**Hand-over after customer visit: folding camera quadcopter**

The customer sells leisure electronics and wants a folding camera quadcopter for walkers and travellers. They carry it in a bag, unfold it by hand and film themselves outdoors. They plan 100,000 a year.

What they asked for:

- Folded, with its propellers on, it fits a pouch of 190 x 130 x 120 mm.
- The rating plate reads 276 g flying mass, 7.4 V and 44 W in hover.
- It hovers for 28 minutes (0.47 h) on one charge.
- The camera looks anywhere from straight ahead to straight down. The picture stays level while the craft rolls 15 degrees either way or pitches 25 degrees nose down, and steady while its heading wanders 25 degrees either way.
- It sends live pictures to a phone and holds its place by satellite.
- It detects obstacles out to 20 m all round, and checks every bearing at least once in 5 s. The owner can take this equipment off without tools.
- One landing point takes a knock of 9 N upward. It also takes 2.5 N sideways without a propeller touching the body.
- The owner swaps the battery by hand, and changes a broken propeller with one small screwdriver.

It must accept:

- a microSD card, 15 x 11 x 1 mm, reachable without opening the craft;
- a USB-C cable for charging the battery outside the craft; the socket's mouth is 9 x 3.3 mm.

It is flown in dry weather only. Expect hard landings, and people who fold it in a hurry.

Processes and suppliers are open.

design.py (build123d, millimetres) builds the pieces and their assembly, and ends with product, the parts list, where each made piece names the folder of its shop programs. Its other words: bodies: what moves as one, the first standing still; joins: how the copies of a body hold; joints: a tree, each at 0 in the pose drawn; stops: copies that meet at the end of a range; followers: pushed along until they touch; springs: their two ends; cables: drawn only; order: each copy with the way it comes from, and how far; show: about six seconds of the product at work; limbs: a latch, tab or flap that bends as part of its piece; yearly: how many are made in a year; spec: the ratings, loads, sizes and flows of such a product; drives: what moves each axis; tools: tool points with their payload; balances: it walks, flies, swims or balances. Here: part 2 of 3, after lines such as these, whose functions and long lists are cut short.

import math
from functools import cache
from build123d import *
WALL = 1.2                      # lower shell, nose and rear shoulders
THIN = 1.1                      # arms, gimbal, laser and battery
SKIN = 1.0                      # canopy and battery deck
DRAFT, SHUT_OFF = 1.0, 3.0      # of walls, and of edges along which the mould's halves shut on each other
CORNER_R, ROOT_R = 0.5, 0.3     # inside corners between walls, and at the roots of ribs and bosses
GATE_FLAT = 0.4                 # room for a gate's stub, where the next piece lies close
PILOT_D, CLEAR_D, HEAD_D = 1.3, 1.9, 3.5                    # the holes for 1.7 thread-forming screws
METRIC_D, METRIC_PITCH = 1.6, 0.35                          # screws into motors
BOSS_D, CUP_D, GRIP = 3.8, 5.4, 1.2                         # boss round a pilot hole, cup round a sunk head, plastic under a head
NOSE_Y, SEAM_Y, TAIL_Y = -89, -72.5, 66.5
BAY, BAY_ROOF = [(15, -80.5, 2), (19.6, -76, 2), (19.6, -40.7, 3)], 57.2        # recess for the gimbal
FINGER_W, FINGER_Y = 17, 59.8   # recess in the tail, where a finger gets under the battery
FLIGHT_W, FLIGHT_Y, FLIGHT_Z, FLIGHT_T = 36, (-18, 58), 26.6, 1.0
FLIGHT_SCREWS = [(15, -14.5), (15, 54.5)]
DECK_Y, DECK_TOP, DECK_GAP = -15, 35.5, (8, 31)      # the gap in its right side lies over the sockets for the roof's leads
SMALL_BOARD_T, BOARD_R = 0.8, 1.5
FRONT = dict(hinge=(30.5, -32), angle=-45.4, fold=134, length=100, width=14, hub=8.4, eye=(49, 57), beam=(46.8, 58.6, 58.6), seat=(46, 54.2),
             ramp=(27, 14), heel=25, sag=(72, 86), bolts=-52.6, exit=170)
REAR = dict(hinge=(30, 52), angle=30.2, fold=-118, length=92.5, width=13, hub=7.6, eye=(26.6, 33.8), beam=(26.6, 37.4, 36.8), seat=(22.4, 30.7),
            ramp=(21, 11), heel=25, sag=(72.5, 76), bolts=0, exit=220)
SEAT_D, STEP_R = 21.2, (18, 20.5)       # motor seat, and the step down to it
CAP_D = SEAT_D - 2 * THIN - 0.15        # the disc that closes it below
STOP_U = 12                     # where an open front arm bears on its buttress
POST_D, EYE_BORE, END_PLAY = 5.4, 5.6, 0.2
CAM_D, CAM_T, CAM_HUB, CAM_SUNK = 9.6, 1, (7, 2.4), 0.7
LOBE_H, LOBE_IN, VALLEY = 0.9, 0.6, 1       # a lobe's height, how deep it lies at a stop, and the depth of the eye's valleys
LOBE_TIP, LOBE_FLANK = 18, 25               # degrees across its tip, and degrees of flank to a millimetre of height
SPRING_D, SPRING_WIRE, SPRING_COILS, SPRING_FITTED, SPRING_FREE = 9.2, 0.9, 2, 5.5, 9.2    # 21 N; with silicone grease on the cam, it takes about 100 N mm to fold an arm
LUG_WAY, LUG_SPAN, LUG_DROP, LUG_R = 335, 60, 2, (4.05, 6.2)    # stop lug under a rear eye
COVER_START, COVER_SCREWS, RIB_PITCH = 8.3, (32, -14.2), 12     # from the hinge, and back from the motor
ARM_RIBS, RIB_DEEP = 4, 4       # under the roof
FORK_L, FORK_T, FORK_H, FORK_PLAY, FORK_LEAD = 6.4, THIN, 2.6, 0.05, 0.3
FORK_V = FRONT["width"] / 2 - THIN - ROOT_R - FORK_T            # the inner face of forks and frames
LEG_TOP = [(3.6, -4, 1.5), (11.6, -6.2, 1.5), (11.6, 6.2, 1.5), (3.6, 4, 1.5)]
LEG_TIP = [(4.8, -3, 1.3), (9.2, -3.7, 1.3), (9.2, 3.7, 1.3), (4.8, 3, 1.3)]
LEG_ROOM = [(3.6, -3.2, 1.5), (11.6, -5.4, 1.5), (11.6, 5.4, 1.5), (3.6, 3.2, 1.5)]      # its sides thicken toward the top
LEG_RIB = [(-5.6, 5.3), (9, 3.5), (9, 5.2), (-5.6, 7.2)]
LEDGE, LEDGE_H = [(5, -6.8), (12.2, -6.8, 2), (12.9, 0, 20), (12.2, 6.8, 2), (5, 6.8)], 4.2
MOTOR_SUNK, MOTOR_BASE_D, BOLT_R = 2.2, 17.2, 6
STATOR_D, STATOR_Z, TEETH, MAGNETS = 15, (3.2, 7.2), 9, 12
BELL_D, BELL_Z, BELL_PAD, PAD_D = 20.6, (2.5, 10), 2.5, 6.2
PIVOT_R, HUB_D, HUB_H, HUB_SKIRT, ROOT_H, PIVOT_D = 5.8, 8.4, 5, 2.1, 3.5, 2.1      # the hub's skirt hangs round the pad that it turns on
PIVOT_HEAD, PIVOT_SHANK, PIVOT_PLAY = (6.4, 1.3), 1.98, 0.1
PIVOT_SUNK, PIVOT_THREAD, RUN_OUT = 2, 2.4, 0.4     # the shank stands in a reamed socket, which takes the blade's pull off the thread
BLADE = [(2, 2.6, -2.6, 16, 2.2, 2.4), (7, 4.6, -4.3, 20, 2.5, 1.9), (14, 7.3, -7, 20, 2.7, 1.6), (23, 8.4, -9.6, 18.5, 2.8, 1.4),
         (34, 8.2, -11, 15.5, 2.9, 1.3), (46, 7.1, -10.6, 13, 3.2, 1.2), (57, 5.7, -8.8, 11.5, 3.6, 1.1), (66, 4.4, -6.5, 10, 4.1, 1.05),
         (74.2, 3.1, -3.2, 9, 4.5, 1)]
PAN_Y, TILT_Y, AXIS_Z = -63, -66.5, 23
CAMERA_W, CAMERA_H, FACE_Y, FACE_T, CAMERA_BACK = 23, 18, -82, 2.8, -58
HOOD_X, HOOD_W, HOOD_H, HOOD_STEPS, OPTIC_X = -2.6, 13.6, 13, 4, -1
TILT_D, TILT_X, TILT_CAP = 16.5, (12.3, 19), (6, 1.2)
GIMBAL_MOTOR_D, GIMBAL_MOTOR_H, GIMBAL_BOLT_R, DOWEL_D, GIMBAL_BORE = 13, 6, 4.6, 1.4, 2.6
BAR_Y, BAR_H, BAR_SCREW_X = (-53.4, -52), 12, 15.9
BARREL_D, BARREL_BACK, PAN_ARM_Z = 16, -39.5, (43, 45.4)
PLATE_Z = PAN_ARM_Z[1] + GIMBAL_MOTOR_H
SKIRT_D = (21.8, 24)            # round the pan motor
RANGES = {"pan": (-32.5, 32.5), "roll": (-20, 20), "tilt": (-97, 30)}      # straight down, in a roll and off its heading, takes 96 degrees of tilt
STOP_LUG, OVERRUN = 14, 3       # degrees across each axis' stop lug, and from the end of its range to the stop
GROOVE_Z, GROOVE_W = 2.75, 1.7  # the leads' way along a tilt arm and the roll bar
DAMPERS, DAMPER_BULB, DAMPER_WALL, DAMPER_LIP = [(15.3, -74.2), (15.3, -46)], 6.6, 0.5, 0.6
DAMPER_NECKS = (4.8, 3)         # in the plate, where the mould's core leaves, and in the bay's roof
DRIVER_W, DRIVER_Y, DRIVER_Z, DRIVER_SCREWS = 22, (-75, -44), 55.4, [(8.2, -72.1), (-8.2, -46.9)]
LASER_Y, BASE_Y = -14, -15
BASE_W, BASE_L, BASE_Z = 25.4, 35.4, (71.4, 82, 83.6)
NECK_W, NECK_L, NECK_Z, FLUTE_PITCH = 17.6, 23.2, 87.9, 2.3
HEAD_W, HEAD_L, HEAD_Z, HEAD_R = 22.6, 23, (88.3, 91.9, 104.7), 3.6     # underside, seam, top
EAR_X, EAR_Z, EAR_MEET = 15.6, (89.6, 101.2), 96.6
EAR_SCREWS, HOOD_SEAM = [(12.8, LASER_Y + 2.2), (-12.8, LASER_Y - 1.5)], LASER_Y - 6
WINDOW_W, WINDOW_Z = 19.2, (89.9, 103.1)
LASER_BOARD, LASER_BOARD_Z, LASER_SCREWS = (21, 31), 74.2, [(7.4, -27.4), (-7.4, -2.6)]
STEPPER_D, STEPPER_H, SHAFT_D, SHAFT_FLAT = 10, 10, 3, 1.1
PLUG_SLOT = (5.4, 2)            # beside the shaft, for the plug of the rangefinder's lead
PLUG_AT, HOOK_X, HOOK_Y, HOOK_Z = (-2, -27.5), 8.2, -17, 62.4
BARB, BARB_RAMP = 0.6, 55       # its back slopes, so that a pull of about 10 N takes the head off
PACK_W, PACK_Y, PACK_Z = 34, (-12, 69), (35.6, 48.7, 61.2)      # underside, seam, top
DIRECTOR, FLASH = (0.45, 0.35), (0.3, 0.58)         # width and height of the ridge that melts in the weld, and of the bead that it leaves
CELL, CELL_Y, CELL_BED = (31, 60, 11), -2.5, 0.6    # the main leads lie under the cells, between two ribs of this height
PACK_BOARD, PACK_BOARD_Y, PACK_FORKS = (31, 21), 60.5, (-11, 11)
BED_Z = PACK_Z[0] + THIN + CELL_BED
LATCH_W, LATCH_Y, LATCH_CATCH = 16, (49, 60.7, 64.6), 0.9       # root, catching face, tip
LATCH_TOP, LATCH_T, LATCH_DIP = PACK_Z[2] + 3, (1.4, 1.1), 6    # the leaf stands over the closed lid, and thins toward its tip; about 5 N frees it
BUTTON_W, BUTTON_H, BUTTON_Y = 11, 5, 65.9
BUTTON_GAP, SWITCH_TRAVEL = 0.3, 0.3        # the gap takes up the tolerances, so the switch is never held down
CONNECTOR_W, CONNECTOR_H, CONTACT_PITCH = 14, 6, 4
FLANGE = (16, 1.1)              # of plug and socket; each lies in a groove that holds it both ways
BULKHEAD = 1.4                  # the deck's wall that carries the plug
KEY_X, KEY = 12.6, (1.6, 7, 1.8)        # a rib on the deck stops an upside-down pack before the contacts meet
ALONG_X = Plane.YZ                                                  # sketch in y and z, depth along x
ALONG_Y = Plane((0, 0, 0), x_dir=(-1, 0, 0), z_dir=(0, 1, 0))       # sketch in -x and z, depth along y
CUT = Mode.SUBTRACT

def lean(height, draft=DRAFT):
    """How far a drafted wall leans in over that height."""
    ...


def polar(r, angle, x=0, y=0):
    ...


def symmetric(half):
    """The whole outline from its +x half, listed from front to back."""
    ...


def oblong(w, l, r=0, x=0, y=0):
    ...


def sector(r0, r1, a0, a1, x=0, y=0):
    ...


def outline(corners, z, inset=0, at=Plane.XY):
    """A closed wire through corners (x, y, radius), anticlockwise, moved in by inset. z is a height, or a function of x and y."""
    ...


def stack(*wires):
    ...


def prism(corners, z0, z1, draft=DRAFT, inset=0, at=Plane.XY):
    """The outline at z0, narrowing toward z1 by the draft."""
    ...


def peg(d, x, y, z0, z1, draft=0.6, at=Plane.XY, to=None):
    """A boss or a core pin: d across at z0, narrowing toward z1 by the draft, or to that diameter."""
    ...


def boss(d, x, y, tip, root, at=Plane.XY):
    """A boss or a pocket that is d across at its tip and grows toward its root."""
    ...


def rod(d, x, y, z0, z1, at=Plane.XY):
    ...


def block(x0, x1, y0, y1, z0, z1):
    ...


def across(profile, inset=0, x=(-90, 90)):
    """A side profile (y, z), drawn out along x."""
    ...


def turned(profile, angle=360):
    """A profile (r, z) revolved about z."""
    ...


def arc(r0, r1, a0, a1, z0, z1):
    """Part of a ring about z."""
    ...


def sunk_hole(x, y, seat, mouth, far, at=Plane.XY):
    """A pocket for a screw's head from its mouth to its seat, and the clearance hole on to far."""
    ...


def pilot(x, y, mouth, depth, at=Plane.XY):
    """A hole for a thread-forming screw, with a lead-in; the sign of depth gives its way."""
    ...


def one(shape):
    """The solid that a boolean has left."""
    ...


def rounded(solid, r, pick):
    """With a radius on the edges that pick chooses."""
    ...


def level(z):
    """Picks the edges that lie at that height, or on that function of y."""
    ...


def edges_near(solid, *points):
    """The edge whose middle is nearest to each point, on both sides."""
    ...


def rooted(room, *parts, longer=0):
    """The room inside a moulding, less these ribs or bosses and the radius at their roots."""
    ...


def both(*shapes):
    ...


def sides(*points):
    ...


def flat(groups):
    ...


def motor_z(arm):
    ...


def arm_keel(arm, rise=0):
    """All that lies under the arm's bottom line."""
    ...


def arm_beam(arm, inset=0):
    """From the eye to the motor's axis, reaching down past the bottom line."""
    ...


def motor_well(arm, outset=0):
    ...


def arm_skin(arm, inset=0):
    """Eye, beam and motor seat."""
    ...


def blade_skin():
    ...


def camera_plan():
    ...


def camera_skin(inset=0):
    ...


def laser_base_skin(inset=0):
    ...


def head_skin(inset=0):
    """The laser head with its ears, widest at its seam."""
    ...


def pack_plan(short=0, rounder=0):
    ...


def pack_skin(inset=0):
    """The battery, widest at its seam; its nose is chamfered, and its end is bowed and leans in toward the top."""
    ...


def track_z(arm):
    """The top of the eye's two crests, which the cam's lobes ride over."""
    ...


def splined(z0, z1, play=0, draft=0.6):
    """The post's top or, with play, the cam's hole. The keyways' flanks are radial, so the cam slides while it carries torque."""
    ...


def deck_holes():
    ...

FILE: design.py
@cache
def make_battery_deck():
    """The battery slides on it, over the flight board."""
    low, half, front, seam = DECK_TOP - SKIN, PACK_W / 2 + 0.25, PACK_Y[0] - 0.1, PACK_Z[1]
    with BuildPart() as deck:
        plan = symmetric([(half + SKIN, DECK_Y - 2.6, 1), (half + SKIN, 62), (half - 0.2, 62.1), (half - 0.2, TAIL_Y - 0.1)])
        add(prism(plan, low, DECK_TOP, 0))
        add(both(prism(oblong(SKIN, 66, 0, half + SKIN / 2, DECK_Y + 31.6), DECK_TOP, DECK_TOP + 3.6, 0.6)))
        # the bulkhead; two buttresses stand behind the plug's flange and take the battery's push
        add([prism(oblong(w, BULKHEAD, 0, 0, front - BULKHEAD / 2), DECK_TOP, top, 0.6) for w, top in ((FLANGE[0] + 2.4, seam + 3.4), (2 * half + SKIN, DECK_TOP + 3.5))])
        fillet(edges_near(deck.part, (half, 19, DECK_TOP), (0, front, DECK_TOP), (half, front, DECK_TOP + 1.8)), ROOT_R)       # round the battery's bed
        buttress = lambda w, l, z: outline(oblong(w, l, 0, FLANGE[0] / 2, front - 0.7 - l / 2), z)
        add(both(stack(buttress(2.3, 4.7, DECK_TOP), buttress(1.95, 3, seam + 3.3))))
        between = FLANGE[0] / 2 - 1.1
        fillet(edges_near(deck.part, (0, front - BULKHEAD, DECK_TOP), (between, front - BULKHEAD, seam - 5), (between, front - BULKHEAD - 2, DECK_TOP)), ROOT_R)
        add([prism(oblong(w, l, 0, 0, y), seam - CONNECTOR_H / 2, seam + 6, -0.6)
             for w, l, y in ((CONNECTOR_W + 0.06, 14, front), (FLANGE[0] + 0.1, FLANGE[1] + 0.06, front - BULKHEAD - FLANGE[1] / 2))], mode=CUT)
        add(prism(oblong(KEY[0], KEY[1] + 0.5, 0, KEY_X, front + KEY[1] / 2 - 0.25), DECK_TOP, DECK_TOP + KEY[2]))
        add([boss(CUP_D, x, y, FLIGHT_Z + FLIGHT_T, low + 0.1) for x, y in sides(*FLIGHT_SCREWS)])
        fillet(deck.edges(Select.NEW), ROOT_R)
        add(deck_holes(), mode=CUT)
        # windows, the notch for a finger, and the gap over the roof's sockets, which a rib bridges
        start, end = DECK_GAP
        openings = [oblong(22, 17, 3, 3, y) for y in (4.5, 24, 43.5)] + [oblong(FINGER_W, 20, 4, 0, FINGER_Y + 10), oblong(20, end - start, 2, -21, (start + end) / 2)]
        add([prism(opening, low - 1, DECK_TOP + 4, -0.6) for opening in openings], mode=CUT)
        add(prism(oblong(SKIN, end - start + 14, 0, -9.5, (start + end) / 2), low + 0.1, low - 2.5, 0))
        fillet(deck.edges(Select.NEW), ROOT_R)
    return deck.part


# ---- Arms

def root_screw(arm):
    """u of the cover's screw that goes in from below, and the height at which the bosses meet."""
    return COVER_SCREWS[0], arm["beam"][0] + 2.7


def step_screw(arm):
    """The same for the one that goes in from above, on the step beside the motor."""
    return arm["length"] + COVER_SCREWS[1], arm["seat"][1] - 2.7


def step_hole(arm):
    u, z = step_screw(arm)
    return sunk_hole(u, 0, z + GRIP, arm["seat"][1] + 1, z - 1)


def ramps(tip, z_tip, z_root):
    """Two opposite teeth along x, tip degrees wide at z_tip, with helical flanks."""
    section = lambda half, z: outline(sector(1.5, 8, -half, half), z)
    tooth = stack(section(tip / 2, z_tip), section(tip / 2 + LOBE_FLANK * abs(z_root - z_tip), z_root))
    return [tooth, tooth.rotate(Axis.Z, 180)]


def cam_well(arm):
    """The cam's room in the top of the eye, with two crests between the valleys."""
    track = track_z(arm)
    crests = ramps(abs(arm["fold"]) - LOBE_TIP - 2 * LOBE_FLANK * LOBE_IN, track, track - VALLEY - 0.1)
    return one(rod(CAM_D + 0.5, 0, 0, track - VALLEY, arm["eye"][1] + 1).cut(*crests))


def eye_roof(arm):
    """The underside of the cam's well."""
    return track_z(arm) - VALLEY - SKIN


def eye_openings(arm):
    """The bore for the post, and the notch where the leads leave."""
    low, high = arm["eye"]
    notch = prism(oblong(3.2, 2.6, 0, 6.3, 0), eye_roof(arm) - 0.05, low - 1, -SHUT_OFF).rotate(Axis.Z, arm["exit"])
    return [peg(EYE_BORE + 0.02, 0, 0, low - 2, high + 1), peg(EYE_BORE + 0.7, 0, 0, low - 0.05, low + 0.35, to=EYE_BORE - 0.1), notch]


def rib_places(arm):
    """u of each rib, and the height of the cover's top under it; a front arm has one more, over the heel."""
    places = [COVER_SCREWS[0] + k * RIB_PITCH for k in range(-1 if arm is FRONT else 0, ARM_RIBS)]
    return [(u, arm["eye" if u < arm["heel"] else "beam"][0] + THIN) for u in places]


def arm_rib(arm, u, z):
    """A rib under the roof; in a front arm it goes on down both walls to the cover."""
    under = arm["beam"][2] - RIB_DEEP
    if arm is REAR:
        return prism(oblong(THIN, 16, 0, u, 0), under, 70, -0.6)
    window = across(symmetric([(FORK_V, z), (FORK_V - lean(under - z), under, CORNER_R)]), x=(u - 2, u + 2))
    return one(prism(oblong(SKIN, 16, 0, u, 0), z + ROOT_R, 70, -0.6).cut(window))


def arm_room(arm):
    """The inside of the channel, under the floors of the cam's and the motor's wells, with the eye's hub, the ribs and the bosses."""
    end, (eye_low, eye_high), low, floor = arm["length"], arm["eye"], arm["seat"][0] - 2, motor_z(arm) - THIN
    room = one(arm_beam(arm, THIN).cut(motor_well(arm, THIN), boss(20, -4, 0, eye_roof(arm), 70)))
    straight_across = lambda edge: edge.geom_type == GeomType.LINE and abs((edge % 0).X) < 0.01
    room = rounded(room, CORNER_R, lambda edge: min((edge @ 0).Z, (edge @ 1).Z) > low + 1 and not straight_across(edge))
    room = one(room.fuse(rounded(peg(SEAT_D + 0.2 - 2 * THIN, end, 0, low, floor), CORNER_R, level(floor))))
    parts = [arm_rib(arm, u, z) for u, z in rib_places(arm)]
    parts += [boss(d, u, 0, z, 70) for d, (u, z) in ((BOSS_D, root_screw(arm)), (CUP_D + 0.2, step_screw(arm)), (arm["hub"], (0, eye_low)))]
    if arm is FRONT:        # a bulkhead at the stop, notched for the leads
        parts.append(one(prism(oblong(THIN, 16, 0, STOP_U, 0), eye_low + THIN + 0.2, 70, -0.6).cut(prism(oblong(4, 8, 0, STOP_U, 7.8), eye_high - 2.4, eye_low, -0.6))))
    return rooted(room, *parts)


def make_arm(arm):
    """A left arm: a channel that is open below, from the hinge's eye to the motor's seat."""
    end, (eye_low, eye_high), seat_low, floor = arm["length"], arm["eye"], arm["seat"][0], motor_z(arm)
    at_seat = Pos(end, 0, 0) * Rot(0, 0, arm["bolts"])
    with BuildPart() as piece:
        add(arm_skin(arm))
        if arm is FRONT:
            add(prism(LEDGE, seat_low - 1, seat_low + LEDGE_H).moved(at_seat))
        add([arm_room(arm), arm_keel(arm)], mode=CUT)
        if arm is REAR:
            a0, a1 = LUG_WAY - LUG_SPAN / 2, LUG_WAY + LUG_SPAN / 2
            add([one(prism(sector(3.5, 6.8, a0, a1), eye_low, eye_high - THIN / 2 - 0.1, -0.6) & arm_beam(arm, THIN / 2)), arc(*LUG_R, a0, a1, eye_low - LUG_DROP, eye_low + 0.1)])
        u, z = root_screw(arm)
        add([cam_well(arm), *eye_openings(arm), *pilot(u, 0, z, 4.4), *step_hole(arm)], mode=CUT)
        # the motor's bolts, its shaft's end and its leads
        add([rod(CLEAR_D, 0, y, floor - 2, floor + 1).moved(at_seat) for y in (BOLT_R, -BOLT_R)], mode=CUT)
        add([rod(4, end, 0, floor - 2, floor + 1), rod(2.8, *polar(6.6, lead_way(arm), end), floor - 2, floor + 1)], mode=CUT)
    return piece.part


def lead_way(arm):
    """Where the leads leave the motor, as an angle from the arm's direction."""
    return arm["bolts"] + 180 + (20 if arm is FRONT else 0)


@cache
def make_front_left_arm():
    return make_arm(FRONT)


def make_front_right_arm():
    return mirror(make_front_left_arm(), Plane.XZ)


@cache
def make_rear_left_arm():
    return make_arm(REAR)


def make_rear_right_arm():
    return mirror(make_rear_left_arm(), Plane.XZ)


def cover_holes(arm):
    u, z = root_screw(arm)
    return sunk_hole(u, 0, z - GRIP, z - 6, z + 1)


def cover_fork(u, v, z):
    """Two prongs on the cover's edge, with a lead-in to the slot that takes a frame."""
    foot, neck = SKIN / 2 + FORK_PLAY, FORK_H - 2 * FORK_LEAD
    half = foot + lean(neck, 0.6)
    slot = symmetric([(foot, 0, ROOT_R), (half, neck), (half + 2 * FORK_LEAD, FORK_H + 2 * FORK_LEAD)])
    return one(prism(oblong(FORK_L, FORK_T), -THIN / 2, FORK_H, 0.6).cut(prism(slot, -FORK_T, FORK_T, 0, 0, Plane.XZ))).moved(Pos(u, v, z))


def make_arm_cover(arm):
    """It closes the channel over the leads, and fits both sides."""
    with BuildPart() as cover:
        half = arm["width"] / 2 - THIN - 0.15
        add(prism(oblong(arm["length"] - COVER_START, 2 * half, 1, (arm["length"] + COVER_START) / 2, 0), 10, 60, 0))
        add(arm_keel(arm, THIN), mode=Mode.INTERSECT)
        (root, low), (step, high) = root_screw(arm), step_screw(arm)
        add([boss(CUP_D, root, 0, low, arm["beam"][0]), boss(BOSS_D, step, 0, high, arm["seat"][0])])
        if arm is FRONT:
            add([cover_fork(u, side * (FORK_V + FORK_T / 2), z) for u, z in rib_places(arm) for side in (1, -1)])
        add([arm_keel(arm), rod(SEAT_D - 2 * THIN + 0.1, arm["length"], 0, 10, 60), *cover_holes(arm), *pilot(step, 0, high, arm["seat"][0] + 0.95 - high)], mode=CUT)
    return cover.part


def make_front_arm_cover():
    return make_arm_cover(FRONT)


def make_rear_arm_cover():
    return make_arm_cover(REAR)


def cap_holes(arm):
    return flat(sunk_hole(0, y, motor_z(arm) - THIN - GRIP, arm["seat"][0] - 1, motor_z(arm)) for y in (BOLT_R, -BOLT_R))


def cap_solids(arm):
    """The disc that closes a motor's seat, with two cups that the motor's screws clamp."""
    low = arm["seat"][0]
    return [rod(CAP_D, 0, 0, low, low + THIN), *(boss(CUP_D, 0, y, motor_z(arm) - THIN, low + 0.5) for y in (BOLT_R, -BOLT_R))]


def leg_room(inset=THIN):
    """The hollow for an antenna."""
    return stack(outline(LEG_TIP, 2 + inset, inset), outline(LEG_ROOM, FRONT["seat"][0] + 1.5, inset + 0.1))


def make_leg():
    with BuildPart() as leg:
        add(stack(outline(LEG_TIP, 0, 0.5), outline(LEG_TIP, 0.6), outline(LEG_TOP, FRONT["seat"][0])))
        add(cap_solids(FRONT))
        # two ribs carry a knock on the tip past the screws, and bear on the motor's floor
        low, floor = FRONT["seat"][0] + 0.5, motor_z(FRONT) - THIN
        rib = one(prism(LEG_RIB, low, floor, 0.6) & peg(SEAT_D - 2 * THIN - 0.3, 0, 0, low, floor, to=SEAT_D - 2 * (THIN + CORNER_R) - 0.2))
        add([rib, rib.mirror(Plane.XZ)])
        add(leg_room(), mode=CUT)
        add(cap_holes(FRONT), mode=CUT)
    return leg.part


def make_seat_cap():
    low = REAR["seat"][0]
    with BuildPart() as cap:
        add(cap_solids(REAR))
        add(peg(6, 0, 0, low, low - 2.2, to=2.6))       # the foot that the tail rests on
        add([peg(3.8, 0, 0, low + THIN + 0.1, low - 1, to=1.2), *cap_holes(REAR)], mode=CUT)
        split(bisect_by=Plane.YZ.offset(GATE_FLAT - CAP_D / 2))
    return cap.part


def make_detent_cam():
    """Two ribs key it to the post, and its hub centres the spring."""
    hub_d, hub_h = CAM_HUB
    with BuildPart() as cam:
        add(ramps(LOBE_TIP, -LOBE_H, 0))
        add(rod(CAM_D, 0, 0, -LOBE_H, 0), mode=Mode.INTERSECT)
        add(rod(POST_D + 0.3, 0, 0, -LOBE_H, 0), mode=CUT)
        add([rod(CAM_D, 0, 0, 0, CAM_T), rod(hub_d, 0, 0, CAM_T, hub_h)])
        add(splined(0, hub_h, 0.2, 0), mode=CUT)
        split(bisect_by=Plane.XZ.offset(GATE_FLAT - CAM_D / 2))
    return cam.part


def make_detent_spring():
    with BuildPart() as spring:
        with BuildSketch():
            Circle(SPRING_D / 2)
            Circle(SPRING_D / 2 - SPRING_WIRE, mode=CUT)
        extrude(amount=SPRING_FITTED)
    return spring.part


# ---- Rotors

def hub_pocket():
    return boss(PIVOT_HEAD[0] + 0.2, 0, 0, ROOT_H, HUB_H + 2)


@cache
def make_blade_a():
    with BuildPart() as blade:
        r, waist = HUB_D / 2, BLADE[0][4]
        add([blade_skin(), turned([(0, -HUB_SKIRT), (r - 0.06, -HUB_SKIRT), (r, waist), (r - 0.05, HUB_H), (0, HUB_H)])])
        add([hub_pocket(), boss(PAD_D + 0.3, 0, 0, 0, -HUB_SKIRT - 1), rod(PIVOT_D, 0, 0, -1, HUB_H)], mode=CUT)
    return blade.part


def make_blade_b():
    return mirror(make_blade_a(), Plane.XZ)


def cross(span, width):
    """The outline of a driver's cross."""
    a, b = span / 2, width / 2
    return flat([(x * math.cos(t) - y * math.sin(t), x * math.sin(t) + y * math.cos(t)) for x, y in ((a, -b), (a, b), (b, b))] for t in (k * math.pi / 2 for k in range(4)))


SHOULDER = ROOT_H + PIVOT_PLAY + PIVOT_SUNK     # the blade stays free when its screw is tight
RECESS = (4.6, 0.7, 0.8)                        # span, width and depth of the cross


def make_blade_screw():
    (d, h), r = PIVOT_HEAD, PIVOT_SHANK / 2
    with BuildPart() as screw:
        with BuildSketch(Plane.XZ):
            Polygon((0, -SHOULDER - PIVOT_THREAD), (METRIC_D / 2, -SHOULDER - PIVOT_THREAD), (METRIC_D / 2, -SHOULDER), (r, -SHOULDER), (r, 0),
                    (d / 2, 0), (d / 2, h - 0.25), (d / 2 - 0.25, h), (0, h), align=None)
        revolve(axis=Axis.Z)
        with BuildSketch(Plane.XY.offset(h)):
            Polygon(*cross(*RECESS[:2]), align=None)
        extrude(amount=-RECESS[2], mode=CUT)
    return screw.part


# The 1504 outrunner is bought whole
BEARING_Z = (1.2, 5.9)
PAD_UNDER = BELL_Z[1] + BELL_PAD - PIVOT_SUNK - PIVOT_THREAD        # the pads are as deep as the blade screws reach


def make_motor_base():
    with BuildPart() as base:
        add(turned([(2.5, 0), (MOTOR_BASE_D / 2 - 0.3, 0), (MOTOR_BASE_D / 2, 0.3), (MOTOR_BASE_D / 2, 2), (3.1, 2), (3.1, 7.9), (2.5, 7.9)]))
        add([rod(METRIC_D, 0, y, 0, 2) for y in (BOLT_R, -BOLT_R)], mode=CUT)
        add([prism(sector(4.4, 8.3, a - 38, a + 38), -1, 3, 0) for a in (0, 180)], mode=CUT)
    return base.part


def make_motor_stator():
    with BuildPart() as stator:
        with BuildSketch(Plane.XY.offset(STATOR_Z[0])):
            Circle(STATOR_D / 2)
            Circle(STATOR_D / 2 - 0.7, mode=CUT)
            with PolarLocations(STATOR_D / 2, TEETH, 180 / TEETH):
                Rectangle(3, 1.1, mode=CUT)
            with PolarLocations(5.2, TEETH):
                Rectangle(3.6, 1.2)
            Circle(3.9)
            Circle(3.1, mode=CUT)
        extrude(amount=STATOR_Z[1] - STATOR_Z[0])
    return stator.part


def make_motor_windings():
    with BuildPart() as windings:
        coil = prism(oblong(2.8, STATOR_Z[1] - STATOR_Z[0] + 1.2, 0.9, 0, sum(STATOR_Z) / 2), 4.05, 6.6, 0, 0, ALONG_X)
        coil = one(coil.cut(block(3, 8, -0.6, 0.6, *STATOR_Z)))
        add([coil.rotate(Axis.Z, k * 360 / TEETH) for k in range(TEETH)])
        add(turned([(3.5, 2.3), (4.4, 2.3), (4.4, 2.9), (3.5, 2.9)]))       # the star point
    return windings.part


def make_motor_bearing():
    """2 x 5 x 2, shielded."""
    with BuildPart() as bearing:
        add(turned([(1.02, 0), (1.4, 0), (1.4, 0.2), (2.1, 0.2), (2.1, 0), (2.5, 0), (2.5, 2), (2.1, 2), (2.1, 1.8), (1.4, 1.8), (1.4, 2), (1.02, 2)]))
    return bearing.part

def make_motor_bell():
    """With its shaft and retaining clip."""
    r, (low, top) = BELL_D / 2, BELL_Z
    with BuildPart() as bell:
        add(turned([(0, 0.4), (1, 0.4), (1, 0.75), (1.8, 0.75), (1.8, 1.15), (1, 1.15), (1, 7.95), (1.4, 7.95), (2.2, 8.7), (9.2, 8.7), (9.2, low), (r, low),
                    (r, top - 1.6), (r - 0.12, top - 1.5), (r, top - 1.4), (r, top - 0.4), (r - 0.4, top), (0, top)]))
        add([prism([(*polar(2.6, 45 + 90 * k), 0.6), (*polar(9.9, 13 + 90 * k), 1), (*polar(9.2, 45 + 90 * k), 5), (*polar(9.9, 77 + 90 * k), 1)], 8, 11, 0) for k in range(4)], mode=CUT)
        for x in (PIVOT_R, -PIVOT_R):
            add([rod(4, x, 0, PAD_UNDER, top), rod(PAD_D, x, 0, top - 0.6, top + BELL_PAD)])
            add([rod(METRIC_D, x, 0, PAD_UNDER, top + BELL_PAD), rod(2, x, 0, top + BELL_PAD - PIVOT_SUNK, top + BELL_PAD)], mode=CUT)
        add(rod(1.2, 0, 0, top - 0.5, top), mode=CUT)
    return bell.part


def make_motor_magnets():
    with BuildPart() as magnets:
        with BuildSketch(Plane.XY.offset(STATOR_Z[0] - 0.3)):
            Circle(9.2)
            Circle(STATOR_D / 2 + 0.3, mode=CUT)
            with PolarLocations(8.2, MAGNETS):
                Rectangle(1.4, 0.6, mode=CUT)
        extrude(amount=STATOR_Z[1] - STATOR_Z[0] + 0.6)
    return magnets.part


# ---- Gimbal

def damper_side(inset=0):
    """Radius and height of the bulb's foot, belly and head, from the middle of its height."""
    half = (BAY_ROOF - PLATE_Z - WALL) / 2 - inset / 5
    low, high = (neck / 2 + (-inset or 0.15) for neck in DAMPER_NECKS)
    return (low, -half), (DAMPER_BULB / 2 - inset, -0.3), (high, half)


def make_damper():
    """A hollow bulb; each neck ends in a lip that is pulled through its hole."""
    outside, inside = damper_side(), damper_side(DAMPER_WALL)
    with BuildPart() as damper:
        with BuildSketch(Plane.XZ):
            with BuildLine():
                for k, way, neck in ((0, -1, DAMPER_NECKS[0] / 2), (2, 1, DAMPER_NECKS[1] / 2)):
                    z = outside[k][1]
                    end = [(neck, 0), (neck, WALL), (neck + DAMPER_LIP, WALL), (neck + DAMPER_LIP, WALL + 0.5), (neck, WALL + 1.1), (neck - DAMPER_WALL, WALL + 1.1)]
                    Polyline(outside[k], *((r, z + way * h) for r, h in end), inside[k])
                ThreePointArc(*outside)
                ThreePointArc(*inside)
            make_face()
        revolve(axis=Axis.Z)
    return damper.part


def motor_holes(x, y, z0, z1, at=Plane.XY):
    """For the two screws in a face of a gimbal motor."""
    return [rod(CLEAR_D - 0.1, x + k * GIMBAL_BOLT_R, y, z0, z1, at) for k in (1, -1)]


def stop_lug(axis, r0, r1, z0, z1):
    """About z; in the middle of the axis' range it points along x."""
    middle = -sum(RANGES[axis]) / 2
    return arc(r0, r1, middle - STOP_LUG / 2, middle + STOP_LUG / 2, z0, z1)


def stop_notch(axis, r0, r1, z0, z1):
    """The room that this lug swings in."""
    half = (RANGES[axis][1] - RANGES[axis][0] + STOP_LUG) / 2 + OVERRUN
    return arc(r0, r1, -half, half, z0, z1)


PAN_STOP = Plane((0, PAN_Y, PAN_ARM_Z[1]), (0, 1, 0), (0, 0, 1)).location
ROLL_STOP = Plane((0, BAR_Y[1], AXIS_Z), (-1, 0, 0), (0, 1, 0)).location
TILT_STOP = Plane((-TILT_X[0], TILT_Y, AXIS_Z), (0, -1, 0), (-1, 0, 0)).location


@cache
def make_gimbal_plate():
    """It hangs on the dampers, and carries the pan motor below and the driver board above. The leads wind round the motor inside its skirt."""
    top, ((x, front), (_, rear)), ear, waist = PLATE_Z + WALL, DAMPERS, DAMPER_NECKS[0] / 2 + 0.9, SKIRT_D[1] / 2 + ROOT_R + 0.05
    with BuildPart() as plate:
        add(prism(symmetric([(x + ear, front - ear, ear), (x + ear, front + 2.7, 2), (waist, front + 6.2, 2), (waist, rear - 6.2, 2), (x + ear, rear - 2.7, 2), (x + ear, rear + ear, ear)]), PLATE_Z, top, 0))
        add(peg(SKIRT_D[1], 0, PAN_Y, PLATE_Z + 0.1, PAN_ARM_Z[1] + 0.8, DRAFT))
        fillet(plate.edges(Select.NEW), ROOT_R)
        add(rounded(boss(SKIRT_D[0], 0, PAN_Y, PLATE_Z, PAN_ARM_Z[1]), CORNER_R, level(PLATE_Z)), mode=CUT)
        add([stop_notch("pan", 10, 13, 0, 2.5).moved(PAN_STOP), prism(oblong(4, 6.6, 0, -11, PAN_Y), PLATE_Z, PAN_ARM_Z[1], -DRAFT)], mode=CUT)
        add(rod(6.3, 0, PAN_Y, PLATE_Z - 0.9, PLATE_Z))
        add([boss(BOSS_D, x, y, DRIVER_Z, top - 0.1) for x, y in DRIVER_SCREWS])
        fillet(plate.edges(Select.NEW), ROOT_R)
        add(motor_holes(0, PAN_Y, PLATE_Z - 1, top + 1), mode=CUT)
        add([*flat(pilot(x, y, DRIVER_Z, -4.2) for x, y in DRIVER_SCREWS), *(rod(DAMPER_NECKS[0], x, y, PLATE_Z - 1, top + 1) for x, y in sides(*DAMPERS))], mode=CUT)
    return plate.part


ROLL_FACE = BAR_Y[1] + GIMBAL_MOTOR_H       # the pan arm's wall that the roll motor is screwed to


def tongue_notch():
    """The leads are laid into it from the side."""
    return prism(oblong(8, 3.6, 1, -7.4, PAN_Y + 7), PAN_ARM_Z[0] - 0.6, PAN_ARM_Z[1] + 0.1, 0)


@cache
def make_pan_arm():
    """A tongue under the pan motor, a channel down behind the camera, and a barrel round the roll motor."""
    (low, top), wall = PAN_ARM_Z, ROLL_FACE + 1.4
    with BuildPart() as arm:
        tongue = symmetric([(4, PAN_Y - 7.4, 3.5), (7.5, PAN_Y - 1.5, 3), (7.8, ROLL_FACE)])
        add(prism(tongue, low - 1, top, 0))
        add(across([(PAN_Y - 10, 40), (wall, 40), (wall, low - lean(wall - PAN_Y, 0.6)), (PAN_Y - 10, low + lean(10, 0.6))]), mode=CUT)
        column = oblong(15.6, top - AXIS_Z, 0, 0, (top + AXIS_Z) / 2)
        add([prism(column, ROLL_FACE, wall + 2.6, DRAFT, 0, ALONG_Y), peg(BARREL_D, 0, AXIS_Z, ROLL_FACE, BARREL_BACK, DRAFT, ALONG_Y),
             peg(BARREL_D, 0, AXIS_Z, ROLL_FACE, BAR_Y[1] + 0.6, DRAFT, ALONG_Y)])
        channel = prism(oblong(11, top - AXIS_Z - 5, 1, 0, (top + AXIS_Z) / 2 + 1.3), wall, BARREL_BACK + 1, -DRAFT, 0, ALONG_Y)
        on_wall = lambda edge: ROLL_FACE - 0.01 < edge.center().Y < wall + 0.01
        add([rounded(boss(GIMBAL_MOTOR_D + 0.7, 0, AXIS_Z, ROLL_FACE, BAR_Y[1], ALONG_Y), ROOT_R, on_wall),
             rounded(boss(BARREL_D - 2.4, 0, AXIS_Z, wall, BARREL_BACK + 1, ALONG_Y), CORNER_R, on_wall), rounded(channel, CORNER_R, on_wall)], mode=CUT)
        fillet(edges_near(arm.part, (0, ROLL_FACE, low - 0.2)), CORNER_R)       # under the tongue
        add(rod(6.3, 0, AXIS_Z, ROLL_FACE - 0.9, ROLL_FACE, ALONG_Y))
        add([*motor_holes(0, AXIS_Z, ROLL_FACE - 1, wall, ALONG_Y), *motor_holes(0, PAN_Y, low - 1, top + 1)], mode=CUT)
        # the stops, and open notches for the leads
        add(stop_lug("pan", SKIRT_D[0] / 2, SKIRT_D[1] / 2 + 0.2, -0.1, 2.2).moved(PAN_STOP))
        add([stop_notch("roll", 6, 9, 0, 2.3).moved(ROLL_STOP), tongue_notch(), prism(oblong(2, 3, 0, 0, AXIS_Z + 7.4), ROLL_FACE, BAR_Y[1], -DRAFT, 0, ALONG_Y)], mode=CUT)
    return arm.part


def bar_notch():
    """The leads leave the roll bar through its upper rim."""
    return prism(oblong(6, 3, 0, 0, AXIS_Z + BAR_H / 2 - 0.4), BAR_Y[0], BAR_Y[0] - 2, 0, 0, ALONG_Y)


@cache
def make_roll_bar():
    with BuildPart() as bar:
        plan = oblong(2 * TILT_X[1], BAR_H, 1.5, 0, AXIS_Z)
        add(prism(plan, BAR_Y[1], BAR_Y[0] - 1.4, 0, 0, ALONG_Y))
        add([prism(plan, BAR_Y[0], BAR_Y[0] - 2, 0, THIN, ALONG_Y), bar_notch()], mode=CUT)
        add(stop_lug("roll", GIMBAL_MOTOR_D / 2 + 0.45, BARREL_D / 2 + 0.2, -0.1, 2).moved(ROLL_STOP))
        add([*motor_holes(0, AXIS_Z, BAR_Y[0] - 1, BAR_Y[1] + 1, ALONG_Y), *(rod(CLEAR_D, x, AXIS_Z, BAR_Y[0] - 1, BAR_Y[1] + 1, ALONG_Y) for x in (BAR_SCREW_X, -BAR_SCREW_X))], mode=CUT)
    return bar.part


def tilt_notches():
    """Open toward the camera: a groove for the leads on each side of the screw, and the stop lug's room in the rim."""
    grooves = [prism(oblong(12, GROOVE_W, 0, BAR_Y[0] - 5, AXIS_Z + k * GROOVE_Z), TILT_X[1] - 2.4, TILT_X[0] - 1, -SHUT_OFF, 0, ALONG_X) for k in (1, -1)]
    return [*grooves, stop_notch("tilt", 6, 9, -1, 1.2).moved(TILT_STOP).mirror(Plane.YZ)]


def tilt_pilot():
    return pilot(-BAR_SCREW_X, AXIS_Z, BAR_Y[0], -4.2, ALONG_Y)


@cache
def make_tilt_arm():
    """A round housing with a tail. The left one holds the tilt motor; the right one, turned over, the idler bearing."""
    (inner, outer), floor = TILT_X, TILT_X[1] - THIN
    with BuildPart() as arm:
        add(peg(TILT_D, TILT_Y, AXIS_Z, inner, outer - 0.7, DRAFT, ALONG_X))
        add(peg(TILT_D - 2 * lean(outer - 0.7 - inner), TILT_Y, AXIS_Z, outer - 0.7, outer, at=ALONG_X, to=TILT_D - 1.5))
        add(peg(TILT_CAP[0], TILT_Y, AXIS_Z, outer, outer + TILT_CAP[1], 4, ALONG_X))
        tail = oblong(BAR_Y[0] - TILT_Y, BAR_H - 2 * THIN - 0.1, 0.6, (BAR_Y[0] + TILT_Y) / 2, AXIS_Z)
        add(prism(tail, inner, floor - 0.1, 0.6, 0, ALONG_X))
        add([boss(TILT_D - 2.2, TILT_Y, AXIS_Z, floor, inner - 1, ALONG_X), *tilt_notches()], mode=CUT)
        add([rod(6.3, TILT_Y, AXIS_Z, floor - 0.9, floor, ALONG_X), *(rod(DOWEL_D - 0.1, TILT_Y, AXIS_Z + k * GIMBAL_BOLT_R, floor - 1.3, floor, ALONG_X) for k in (1, -1))])
        add([rod(4.1, TILT_Y, AXIS_Z, floor - 1, floor + 1.1, ALONG_X), rod(3.2, TILT_Y, AXIS_Z, floor, floor + 1.25, ALONG_X), *tilt_pilot()], mode=CUT)
    return arm.part


TILT_FACE = TILT_X[1] - THIN - GIMBAL_MOTOR_H       # the camera's pad that the tilt motor turns


def camera_vents():
    return [prism(oblong(1, 3, 0, (k - 3) * 2.1, AXIS_Z - CAMERA_H / 2 + 1.2), CAMERA_BACK - 3.6, CAMERA_BACK + 3, -0.6, 0, ALONG_Y) for k in range(7)]


def camera_side_holes():
    """For the idler pin, and a window that passes the leads with their plugs."""
    inside = -CAMERA_W / 2 + THIN + 0.15
    return [rod(1.55, TILT_Y, AXIS_Z, -20, inside, ALONG_X), prism(oblong(2.6, 8.4, 1, TILT_Y + 4, AXIS_Z), inside, -20, -0.6, 0, ALONG_X)]


@cache
def make_camera_shell():
    side = CAMERA_W / 2 - 0.5
    with BuildPart() as shell:
        add(camera_skin())
        add([rod(GIMBAL_MOTOR_D - 1, TILT_Y, AXIS_Z, side, TILT_FACE, ALONG_X), peg(4.4, TILT_Y, AXIS_Z, -side, -16.4, 2, ALONG_X)])
        add([rod(DOWEL_D - 0.1, TILT_Y, AXIS_Z + k * GIMBAL_BOLT_R, TILT_FACE, TILT_FACE + 1.2, ALONG_X) for k in (1, -1)])
        add(stop_lug("tilt", TILT_D / 2 - 1.1, TILT_D / 2, side - TILT_X[0], 0.9).moved(TILT_STOP))
        add([camera_skin(THIN), *camera_vents(), *camera_side_holes()], mode=CUT)
    return shell.part


MODULE_Y, MODULE_SCREW_X = FACE_Y + 10.4, 7      # the sensor board's face, and its screws from the lens


def face_pocket():
    """It cores the plain side of the face."""
    return prism(oblong(3.6, 12, 1, -7.4, AXIS_Z), FACE_Y + 1.3, FACE_Y + FACE_T + 1, -DRAFT, 0, ALONG_Y)


def lens_hood():
    """The stepped recess round the lens, and the opening for it."""
    steps = [prism(oblong(HOOD_W - 1.1 * k, HOOD_H - 1.1 * k, 2.6 - 0.35 * k, -HOOD_X - 0.25 * k, AXIS_Z), FACE_Y - 1, FACE_Y + 0.55 * (k + 1), 0, 0, ALONG_Y) for k in range(HOOD_STEPS)]
    return [*steps, rod(5.2, -OPTIC_X, AXIS_Z, FACE_Y, FACE_Y + 4, ALONG_Y)]


@cache
def make_camera_face():
    seam = FACE_Y + FACE_T
    with BuildPart() as face:
        add(stack(outline(camera_plan(), FACE_Y, 0.45, ALONG_Y), outline(camera_plan(), FACE_Y + 0.4, 0, ALONG_Y), outline(camera_plan(), seam, -0.1, ALONG_Y)))
        add(prism(camera_plan(), seam, seam + 1.5, DRAFT, THIN - 0.05, ALONG_Y))
        add(prism(camera_plan(), seam + 0.4, seam + 2, 0, 2 * THIN - 0.05, ALONG_Y), mode=CUT)
        add(face_pocket(), mode=CUT)
        screws = [-OPTIC_X + k * MODULE_SCREW_X for k in (1, -1)]
        add([boss(3.4, x, AXIS_Z, MODULE_Y, seam if x > 0 else FACE_Y + 1, ALONG_Y) for x in screws])
        add([*flat(pilot(x, AXIS_Z, MODULE_Y, -4.3, ALONG_Y) for x in screws), *lens_hood()], mode=CUT)
        add(prism(camera_plan(), FACE_Y - 1, FACE_Y + 0.2, 0, 1.1, ALONG_Y), mode=CUT)       # inside the raised rim
    return face.part


# Bought units of the gimbal

def make_gimbal_stator():
    """Its mounting face is z = 0; it holds the windings, two bearings and the Hall sensors."""
    r = GIMBAL_MOTOR_D / 2
    with BuildPart() as stator:
        add(turned([(2, 1), (3.2, 1), (3.2, 0), (r, 0), (r, 2.1), (5.2, 2.1), (5.2, 4.1), (2, 4.1)]))
        add([rod(d, *polar(GIMBAL_BOLT_R, a + k), 0, 2) for d, a in ((METRIC_D, 0), (DOWEL_D, 90)) for k in (0, 180)], mode=CUT)
    return stator.part


def make_gimbal_rotor():
    r, top = GIMBAL_MOTOR_D / 2, GIMBAL_MOTOR_H
    with BuildPart() as rotor:
        add(turned([(GIMBAL_BORE / 2, 1.1), (1.97, 1.1), (1.97, 4.15), (5.45, 4.15), (5.45, 2.3), (r, 2.3), (r, top), (GIMBAL_BORE / 2, top)]))
        add([rod(d, *polar(GIMBAL_BOLT_R, a + k), 4.15, top) for d, a in ((METRIC_D, 0), (DOWEL_D, 90)) for k in (0, 180)], mode=CUT)
    return rotor.part


def make_ring(bore, outer, height):
    with BuildPart() as ring:
        with BuildSketch():
            Circle(outer / 2)
            Circle(bore / 2, mode=CUT)
        extrude(amount=height)
    return ring.part


def make_camera_module():
    """Lens, holder and sensor board, with a socket for the video and one for its inertial sensor; z = 0 is the board's face, and the lens looks along +z."""
    with BuildPart() as module:
        add([prism(oblong(18, 13, 1.5), -0.8, 0, 0), prism(oblong(8.5, 8.5, 0.6), 0, 3.4, 0), *(block(-3, 3, 3 * k, 5.6 * k, -2, -0.8) for k in (1, -1))])
        add(turned([(0, 3.4), (3.3, 3.4), (3.3, 5.6), (3.8, 5.6), (3.8, 7.1), (2.5, 7.1), (2.5, 8.4), (1.9, 8.4), (1.5, 7.9), (1, 8.15), (0, 8.3)]))
        add([rod(CLEAR_D, k * MODULE_SCREW_X, 0, -1, 1) for k in (1, -1)], mode=CUT)
    return module.part


# ---- Laser head

def side_grooves():
    """Three finger grooves on each side of the base."""
    wall = lambda z: BASE_W / 2 - 0.9 * (z - BASE_Z[0]) / (BASE_Z[1] - BASE_Z[0])
    groove = lambda z: prism([(-wall(z) - 1, z), (-wall(z) + 0.18, z), (-wall(z + 0.9) + 0.1, z + 0.9), (-wall(z) - 1, z + 0.9)], BASE_Y - 5.5, BASE_Y + 5.5, 0, 0, ALONG_Y)
    return both(*(groove(75.4 + 2 * k) for k in range(3)))


def laser_base_room():
    """The inside of the base, round a sleeve for the stepper."""
    roof = NECK_Z - THIN
    return rooted(rounded(laser_base_skin(THIN), CORNER_R, level(roof)), boss(STEPPER_D + 2, 0, LASER_Y, roof - 2.9, roof + 0.3))


@cache
def make_laser_base():
    roof, board_top = NECK_Z - THIN, LASER_BOARD_Z + SMALL_BOARD_T
    with BuildPart() as base:
        add(laser_base_skin())
        flutes = [(k * FLUTE_PITCH, LASER_Y + s * (NECK_L / 2 - 0.15)) for k in range(-3, 4) for s in (1, -1)]
        flutes += [(s * (NECK_W / 2 - 0.15), LASER_Y + k * FLUTE_PITCH) for k in range(-4, 5) for s in (1, -1)]
        add([peg(1.5, x, y, BASE_Z[2] - 0.5, NECK_Z - 0.9, DRAFT) for x, y in flutes])
        add(laser_base_room(), mode=CUT)
        # bosses for the foot, and the stepper's seat
        add([one(boss(BOSS_D, x, y, board_top, 90) & laser_base_skin(THIN / 2)) for x, y in LASER_SCREWS])
        add([rod(STEPPER_D + 0.06, 0, LASER_Y, roof - 3, roof), prism(oblong(PLUG_SLOT[0] + 0.4, SHAFT_D + 0.8, 1.2, 0, LASER_Y), roof - 1, NECK_Z + 1, 0)], mode=CUT)
        add([*flat(pilot(x, y, board_top, 4.6) for x, y in LASER_SCREWS), *side_grooves()], mode=CUT)
    return base.part


BARB_X, BARB_Z = HOOK_X + 0.15 + BARB, HOOK_Z + 0.1 - (BARB + 0.07) / math.tan(math.radians(BARB_RAMP))       # the barb's tip


def tapered(profile):
    """A hook's profile (-x, z), on both sides, narrowing toward its tip."""
    ends = across(symmetric([(1.9, BARB_Z - 3), (1.9 + lean(20, SHUT_OFF), BARB_Z + 17)])).moved(Pos(0, HOOK_Y, 0))
    return both(one(prism(profile, HOOK_Y - 4, HOOK_Y + 4, 0, 0, ALONG_Y) & ends))


def hook_windows():
    """Steel passes through these to form the barbs' backs."""
    top, out = BASE_Z[0] + 4, BARB_X + 0.3
    return tapered([(-out - lean(top - BARB_Z, SHUT_OFF), top), (-out, BARB_Z), (-BARB_X, BARB_Z), (-HOOK_X - 0.08, HOOK_Z + 0.1), (-HOOK_X + 0.07, top)])


def foot_holes():
    return flat(sunk_hole(x, y, LASER_BOARD_Z - GRIP, BASE_Z[0] - 1, LASER_BOARD_Z + 1) for x, y in LASER_SCREWS)


@cache
def make_laser_foot():
    """It closes the base, and hooks into the well on the craft's back."""
    low = BASE_Z[0]
    with BuildPart() as foot:
        add(prism(oblong(BASE_W, BASE_L - GATE_FLAT, 2.6, 0, BASE_Y - GATE_FLAT / 2), low, low + WALL, 5, THIN + 0.1))
        add([boss(CUP_D, x, y, LASER_BOARD_Z, low + 0.5) for x, y in LASER_SCREWS])
        add(tapered([(-HOOK_X + 1.12, low + 0.5), (-BARB_X, low + 0.5), (-BARB_X, BARB_Z - 0.3), (-HOOK_X + 0.1, BARB_Z - 1.9), (-HOOK_X + 0.98, BARB_Z - 1.9)]))
        add([*hook_windows(), *foot_holes(), prism(oblong(8.5, 2.5, 0, *PLUG_AT), low - 1, low + 2, 0)], mode=CUT)
    return foot.part


def window_plan():
    return symmetric([(WINDOW_W / 2 + 0.08, WINDOW_Z[0], 2.1), (WINDOW_W / 2 - 0.08, WINDOW_Z[1], 2.6)])


def window_opening():
    front = LASER_Y - HEAD_L / 2
    return prism(window_plan(), front - 2, front + 1.6, 0, 0, ALONG_Y)


def d_shaft(z0, z1, play=0):
    return one(rod(SHAFT_D + play, 0, LASER_Y, z0, z1).cut(block(-3, 3, LASER_Y + SHAFT_FLAT + play / 2, LASER_Y + 3, z0 - 1, z1 + 1)))


@cache
def make_laser_tray():
    low, seam, _ = HEAD_Z
    with BuildPart() as tray:
        add(head_skin())
        add([head_skin(THIN), block(-30, 30, -40, 10, seam, 110), window_opening()], mode=CUT)
        # the hub on the stepper's shaft, rails for the rangefinder, and posts for the hood
        add([prism(oblong(PLUG_SLOT[0] + 2.2, 5.4, 2, 0, LASER_Y), low + 0.5, seam - 0.6, 0), *both(prism(oblong(1.3, 12, 0, 6, LASER_Y), low + 0.5, seam + 0.8)),
             *(boss(3.2, x, y, EAR_MEET, EAR_Z[0] + 0.5) for x, y in EAR_SCREWS)])
        add([d_shaft(low - 1, seam, 0.1), prism(oblong(*PLUG_SLOT, 0.3, 0, LASER_Y), low - 1, seam, 0), *flat(pilot(x, y, EAR_MEET, -4.6) for x, y in EAR_SCREWS)], mode=CUT)
    return tray.part


def hood_openings():
    slot = prism(oblong(7.6, 3.6, 1.75, 0, LASER_Y), HEAD_Z[2] - 1.2, HEAD_Z[2] + 1, -20)
    return [slot, *flat(sunk_hole(x, y, EAR_MEET + GRIP, HEAD_Z[2], EAR_MEET - 1) for x, y in EAR_SCREWS)]


@cache
def make_laser_hood():
    with BuildPart() as hood:
        add(head_skin())
        add([head_skin(THIN), block(-30, 30, -40, 10, 80, HEAD_Z[1]), window_opening()], mode=CUT)
        add([one(boss(CUP_D + 0.2, x - math.copysign(0.3, x), y, EAR_MEET, HEAD_Z[2]) & head_skin(THIN / 4)) for x, y in EAR_SCREWS])
        add([*hood_openings(), block(-HEAD_W, HEAD_W, HOOD_SEAM - 0.2, HOOD_SEAM + 0.2, HEAD_Z[2] - 0.15, HEAD_Z[2] + 1)], mode=CUT)
    return hood.part


def make_laser_window():
    front = LASER_Y - HEAD_L / 2
    with BuildPart() as window:
        add(prism(window_plan(), front + 0.3, front + THIN + 0.16, 0, 0.08, ALONG_Y))
        add(prism(window_plan(), front + THIN + 0.16, front + 2.2, 0, -0.3, ALONG_Y))
        add(prism(window_plan(), front + 1.5, front + 3, 0, 1, ALONG_Y), mode=CUT)
        split(bisect_by=Plane.XY.offset(HEAD_Z[2] - THIN - 0.1 - GATE_FLAT), keep=Keep.BOTTOM)
    return window.part


# Bought units of the laser head

def make_stepper_case():
    roof = NECK_Z - THIN
    with BuildPart() as case:
        add([rod(STEPPER_D, 0, LASER_Y, roof - STEPPER_H, roof), block(-2, 2, LASER_Y + 4.5, LASER_Y + 6, roof - STEPPER_H, roof - STEPPER_H + 3)])
        add([rod(SHAFT_D + 0.06, 0, LASER_Y, roof - 4, roof), rod(1.4, 0, LASER_Y, roof - STEPPER_H, roof)], mode=CUT)
    return case.part


def make_stepper_shaft():
    roof = NECK_Z - THIN
    with BuildPart() as shaft:
        add([rod(SHAFT_D, 0, LASER_Y, roof - 3.95, HEAD_Z[0]), d_shaft(HEAD_Z[0], HEAD_Z[1] - 0.8)])
        add(rod(1.4, 0, LASER_Y, roof - 5, HEAD_Z[1]), mode=CUT)
    return shaft.part


def make_rangefinder():
    low, front = HEAD_Z[1] + 0.8, LASER_Y - HEAD_L / 2
    with BuildPart() as finder:
        add(prism(oblong(17, 9.6, 1.2, 0, low + 4.8), front + 7, front + 19, 0, 0, ALONG_Y))
        add(block(-3, 3, front + 19, front + 21, low + 4, low + 6.5))       # its socket
        for x, d in ((-3.6, 7.6), (4.6, 5)):
            add(rod(d, x, low + 4.8, front + 2.8, front + 7, ALONG_Y))
            add(rod(d - 1.4, x, low + 4.8, front + 2, front + 3.4, ALONG_Y), mode=CUT)
    return finder.part


def plug_pins(z0, z1, size):
    return [prism(oblong(size, size, 0, PLUG_AT[0] + 2 * k - 3, PLUG_AT[1]), z0, z1, 0) for k in range(4)]


def make_laser_plug():
    with BuildPart() as plug:
        add([prism(oblong(8, 2, 0, *PLUG_AT), BASE_Z[0] - SKIN + 0.1, LASER_BOARD_Z, 0), *plug_pins(BASE_Z[0] - 4.5, BASE_Z[0], 0.5)])
    return plug.part


def make_laser_socket():
    with BuildPart() as socket:
        add(prism(oblong(9, 3, 0, *PLUG_AT), BASE_Z[0] - SKIN - 5, BASE_Z[0] - SKIN, 0))
        add(plug_pins(BASE_Z[0] - 5, BASE_Z[0], 0.52), mode=CUT)
    return socket.part


# ---- Battery

def pack_ports():
    """Openings on the seam: for the connector, the button and the USB-C socket (9 x 3.3)."""
    seam, (w, h) = PACK_Z[1], (1.85, 4.75)
    usb = prism(symmetric([(w, -h, 0.9), (w + lean(h, SHUT_OFF), 0), (w, h, 0.9)]), -2, 1.4, 0, 0, ALONG_X)
    return [block(-CONNECTOR_W / 2 - 0.03, CONNECTOR_W / 2 + 0.03, PACK_Y[0] - 2, PACK_Y[0] + 7, seam - CONNECTOR_H / 2, seam + CONNECTOR_H / 2),
            prism(oblong(BUTTON_W + 0.4, BUTTON_H + 0.4, 2.2, 0, seam), PACK_Y[1] - 2.4, PACK_Y[1] + 2, 0, 0, ALONG_Y),
            usb.moved(Pos(-PACK_W / 2, PACK_BOARD_Y + SMALL_BOARD_T + 1.65, seam))]


def board_slots(z0, z1):
    """Forks that hold the battery's board by its edge."""
    return [prism(oblong(1.3, 1.1, 0, x, PACK_BOARD_Y + y), z0, z1, 0) for x in PACK_FORKS for y in (-0.58, SMALL_BOARD_T + 0.58)]


def energy_director():
    """A ridge all round the rim of the case as it is moulded."""
    (w, h), seam = DIRECTOR, PACK_Z[1]
    flank = lambda way: stack(outline(pack_plan(), seam, (THIN + way * w) / 2), outline(pack_plan(), seam + h, THIN / 2 + way * 0.02))
    return flank(-1).cut(flank(1), *pack_ports()).solids()


def weld_flash():
    """The ridge melts as the lid is welded on by ultrasound, and ends as a bead inside the rim."""
    (w, h), seam = FLASH, PACK_Z[1]
    room = stack(outline(pack_plan(), seam - 1.2 * h, THIN - 0.2 * w), outline(pack_plan(), seam, THIN + w))
    return prism(pack_plan(), seam - 1.2 * h, seam, 0, THIN / 2).cut(room, *pack_ports(), block(-FLANGE[0] / 2 - 0.5, FLANGE[0] / 2 + 0.5, PACK_Y[0], CELL_Y, 40, 55)).solids()


def socket_claws(root):
    """They reach from the front wall round the socket's flange, and take the push of plugging in."""
    x, y = FLANGE[0] / 2 + 0.1, PACK_Y[0] + THIN + FLANGE[1] + 0.18
    plan = [(x, PACK_Y[0] + 0.7), (x + 1, PACK_Y[0] + 0.7), (x + 1, y + 1.2), (CONNECTOR_W / 2 + 0.1, y + 1.2), (CONNECTOR_W / 2 + 0.1, y), (x, y)]
    return both(one(prism(plan, PACK_Z[1], root, -0.6) & pack_skin(THIN / 2)))


def keyway(outset=0):
    w, l, h = KEY
    return prism(oblong(w + 0.9, 2 * l + 0.6, 0, KEY_X, PACK_Y[0]), PACK_Z[0] - 1, PACK_Z[0] + h + 0.2 + outset, DRAFT, -outset)


@cache
def make_battery_case(welded=True):
    low, seam, _ = PACK_Z
    with BuildPart() as case:
        add(pack_skin())
        add([pack_skin(THIN), block(-30, 30, -30, 80, seam, 70), *pack_ports()], mode=CUT)
        add(weld_flash() if welded else energy_director())
        # ribs that stand up inside the lid and locate it: in the front corners, at the sides and at the end
        side = PACK_W / 2 - THIN - 0.65
        ribs = ((side, PACK_Y[0] + THIN + 0.65), (side, CELL_Y + CELL[1] + 1.2), (9.5, PACK_Y[1] - 3.2))
        add(both(*(one(prism(oblong(1.2, 1.2, 0.4, x, y), seam + 1.5, low, -0.6) & pack_skin(THIN / 2)) for x, y in ribs)))
        # ribs under the cells and the board, and stops ahead of the cells
        add(both(block(7.5, 10, CELL_Y - 0.5, PACK_BOARD_Y + 1.6, low + 0.5, BED_Z), block(6.5, 11, CELL_Y - 1.15, CELL_Y - 0.15, low + 0.5, low + 3.9)))
        add([*socket_claws(low), *board_slots(low + 0.5, BED_Z + 1.9), one(keyway(THIN) & pack_skin(THIN / 2))])
        add(keyway(), mode=CUT)
        # a bar and two ribs for the finger that draws it out
        add([prism(oblong(FINGER_W - 4, THIN, 0.4, 0, y), low + 0.1, low - h, 3) for y, h in ((TAIL_Y - 4.6, 0.5), (TAIL_Y - 2.6, 0.5), (TAIL_Y - 0.6, 1.8))])
    return case.part


def under_latch(end):
    """The room that the latch dips into, as far as y = end."""
    (root, _, tip), top = LATCH_Y, PACK_Z[2]
    return [(root, top + 0.2), (tip, top), (end, top), (end, LATCH_TOP - LATCH_T[1]), (tip, LATCH_TOP - LATCH_T[1]), (root, LATCH_TOP - LATCH_T[0])]


@cache
def make_battery_lid():
    _, seam, top = PACK_Z
    root, catch, tip = LATCH_Y
    with BuildPart() as lid:
        add(pack_skin())
        add([pack_skin(THIN), block(-30, 30, -30, 80, 30, seam), *pack_ports()], mode=CUT)
        add([*socket_claws(top), *board_slots(top - 0.5, top - 3.9)])
        # the latch's leaf, its barb, which catches inside the tail, and its thumb ridge
        leaf = across([(root - 2.2, top - 0.2), (tip, top - 0.2), (tip, LATCH_TOP), (root - 0.6, LATCH_TOP), (root - 1.8, LATCH_TOP - 1.2)], x=(-LATCH_W / 2, LATCH_W / 2))
        add(leaf.cut(across(under_latch(tip + 1))))
        barb = LATCH_TOP + 0.3 + LATCH_CATCH
        add(across([(catch - 3.2, LATCH_TOP - 0.2), (catch, LATCH_TOP - 0.2), (catch, barb), (catch - 0.6, barb)], x=(-LATCH_W / 2 + 1, LATCH_W / 2 - 1)))
        add(prism(oblong(LATCH_W - 1, 1.7, 0.6, 0, tip - 1), LATCH_TOP - 0.2, LATCH_TOP + 1, 5))
    return lid.part


SWITCH_TOP = BUTTON_Y - BUTTON_GAP


def button_pockets():
    return both(boss(2.6, 3.2, PACK_Z[1], PACK_Y[1] - 0.1, BUTTON_Y - 0.1, ALONG_Y))


def make_power_button():
    """Translucent: the charge lamps shine through it."""
    flange = BUTTON_Y + 1
    with BuildPart() as button:
        add([prism(oblong(BUTTON_W + 2, BUTTON_H + 2, 2.8, 0, PACK_Z[1]), flange - 1, flange, 0, 0, ALONG_Y),
             prism(oblong(BUTTON_W, BUTTON_H, 2, 0, PACK_Z[1]), flange, PACK_Y[1] + 1, DRAFT, 0, ALONG_Y)])
        add(button_pockets(), mode=CUT)
    return button.part


def make_power_switch():
    face = PACK_BOARD_Y + SMALL_BOARD_T
    with BuildPart() as switch:
        add(prism(oblong(6, 6, 0.3, 0, PACK_Z[1]), face, face + 3.4, 0, 0, ALONG_Y))
        add([rod(3.56, 0, PACK_Z[1], face + 1, SWITCH_TOP, ALONG_Y), rod(4.6, 0, PACK_Z[1], face + 1, face + 1.6 + SWITCH_TRAVEL, ALONG_Y)], mode=CUT)
    return switch.part


def make_switch_plunger():
    low = PACK_BOARD_Y + SMALL_BOARD_T + 1 + SWITCH_TRAVEL
    with BuildPart() as plunger:
        add([rod(3.5, 0, PACK_Z[1], low, SWITCH_TOP, ALONG_Y), rod(4.4, 0, PACK_Z[1], low, low + 0.6, ALONG_Y)])
    return plunger.part


def make_usb_socket():
    """USB-C; it stands on the battery board, and its mouth lies in the opening on the seam."""
    front, y, seam = 0.3 - PACK_W / 2, PACK_BOARD_Y + SMALL_BOARD_T + 1.65, PACK_Z[1]
    with BuildPart() as socket:
        add(prism(oblong(3.3, 9, 1.5, y, seam), front, front + 7.3, 0, 0, ALONG_X))
        add(prism(oblong(2.7, 8.4, 1.2, y, seam), front - 1, front + 6.3, 0, 0, ALONG_X), mode=CUT)
        add(block(front + 1, front + 6.5, y - 0.35, y + 0.35, seam - 3.3, seam + 3.3))
    return socket.part


def make_charger():
    """A small module with its chip and coil, soldered flat onto the battery board."""
    face, seam = PACK_BOARD_Y + SMALL_BOARD_T, PACK_Z[1]
    with BuildPart() as charger:
        add([block(4.5, 14.5, face, face + 0.8, seam - 7, seam + 7), block(7, 12, face + 0.8, face + 2.8, seam + 1, seam + 6),
             block(7.5, 11.5, face + 0.8, face + 1.7, seam - 5, seam - 1)])
    return charger.part


def make_cell():
    with BuildPart() as cell:
        add(prism(oblong(CELL[0], CELL[2], 2, 0, CELL[2] / 2), 0, CELL[1], 0, 0, ALONG_Y))
    return cell.part


def contacts(y0, y1, thick):
    return [block(k * CONTACT_PITCH - thick / 2, k * CONTACT_PITCH + thick / 2, y0, y1, PACK_Z[1] - 1.7, PACK_Z[1] + 1.7) for k in (-1, 0, 1)]
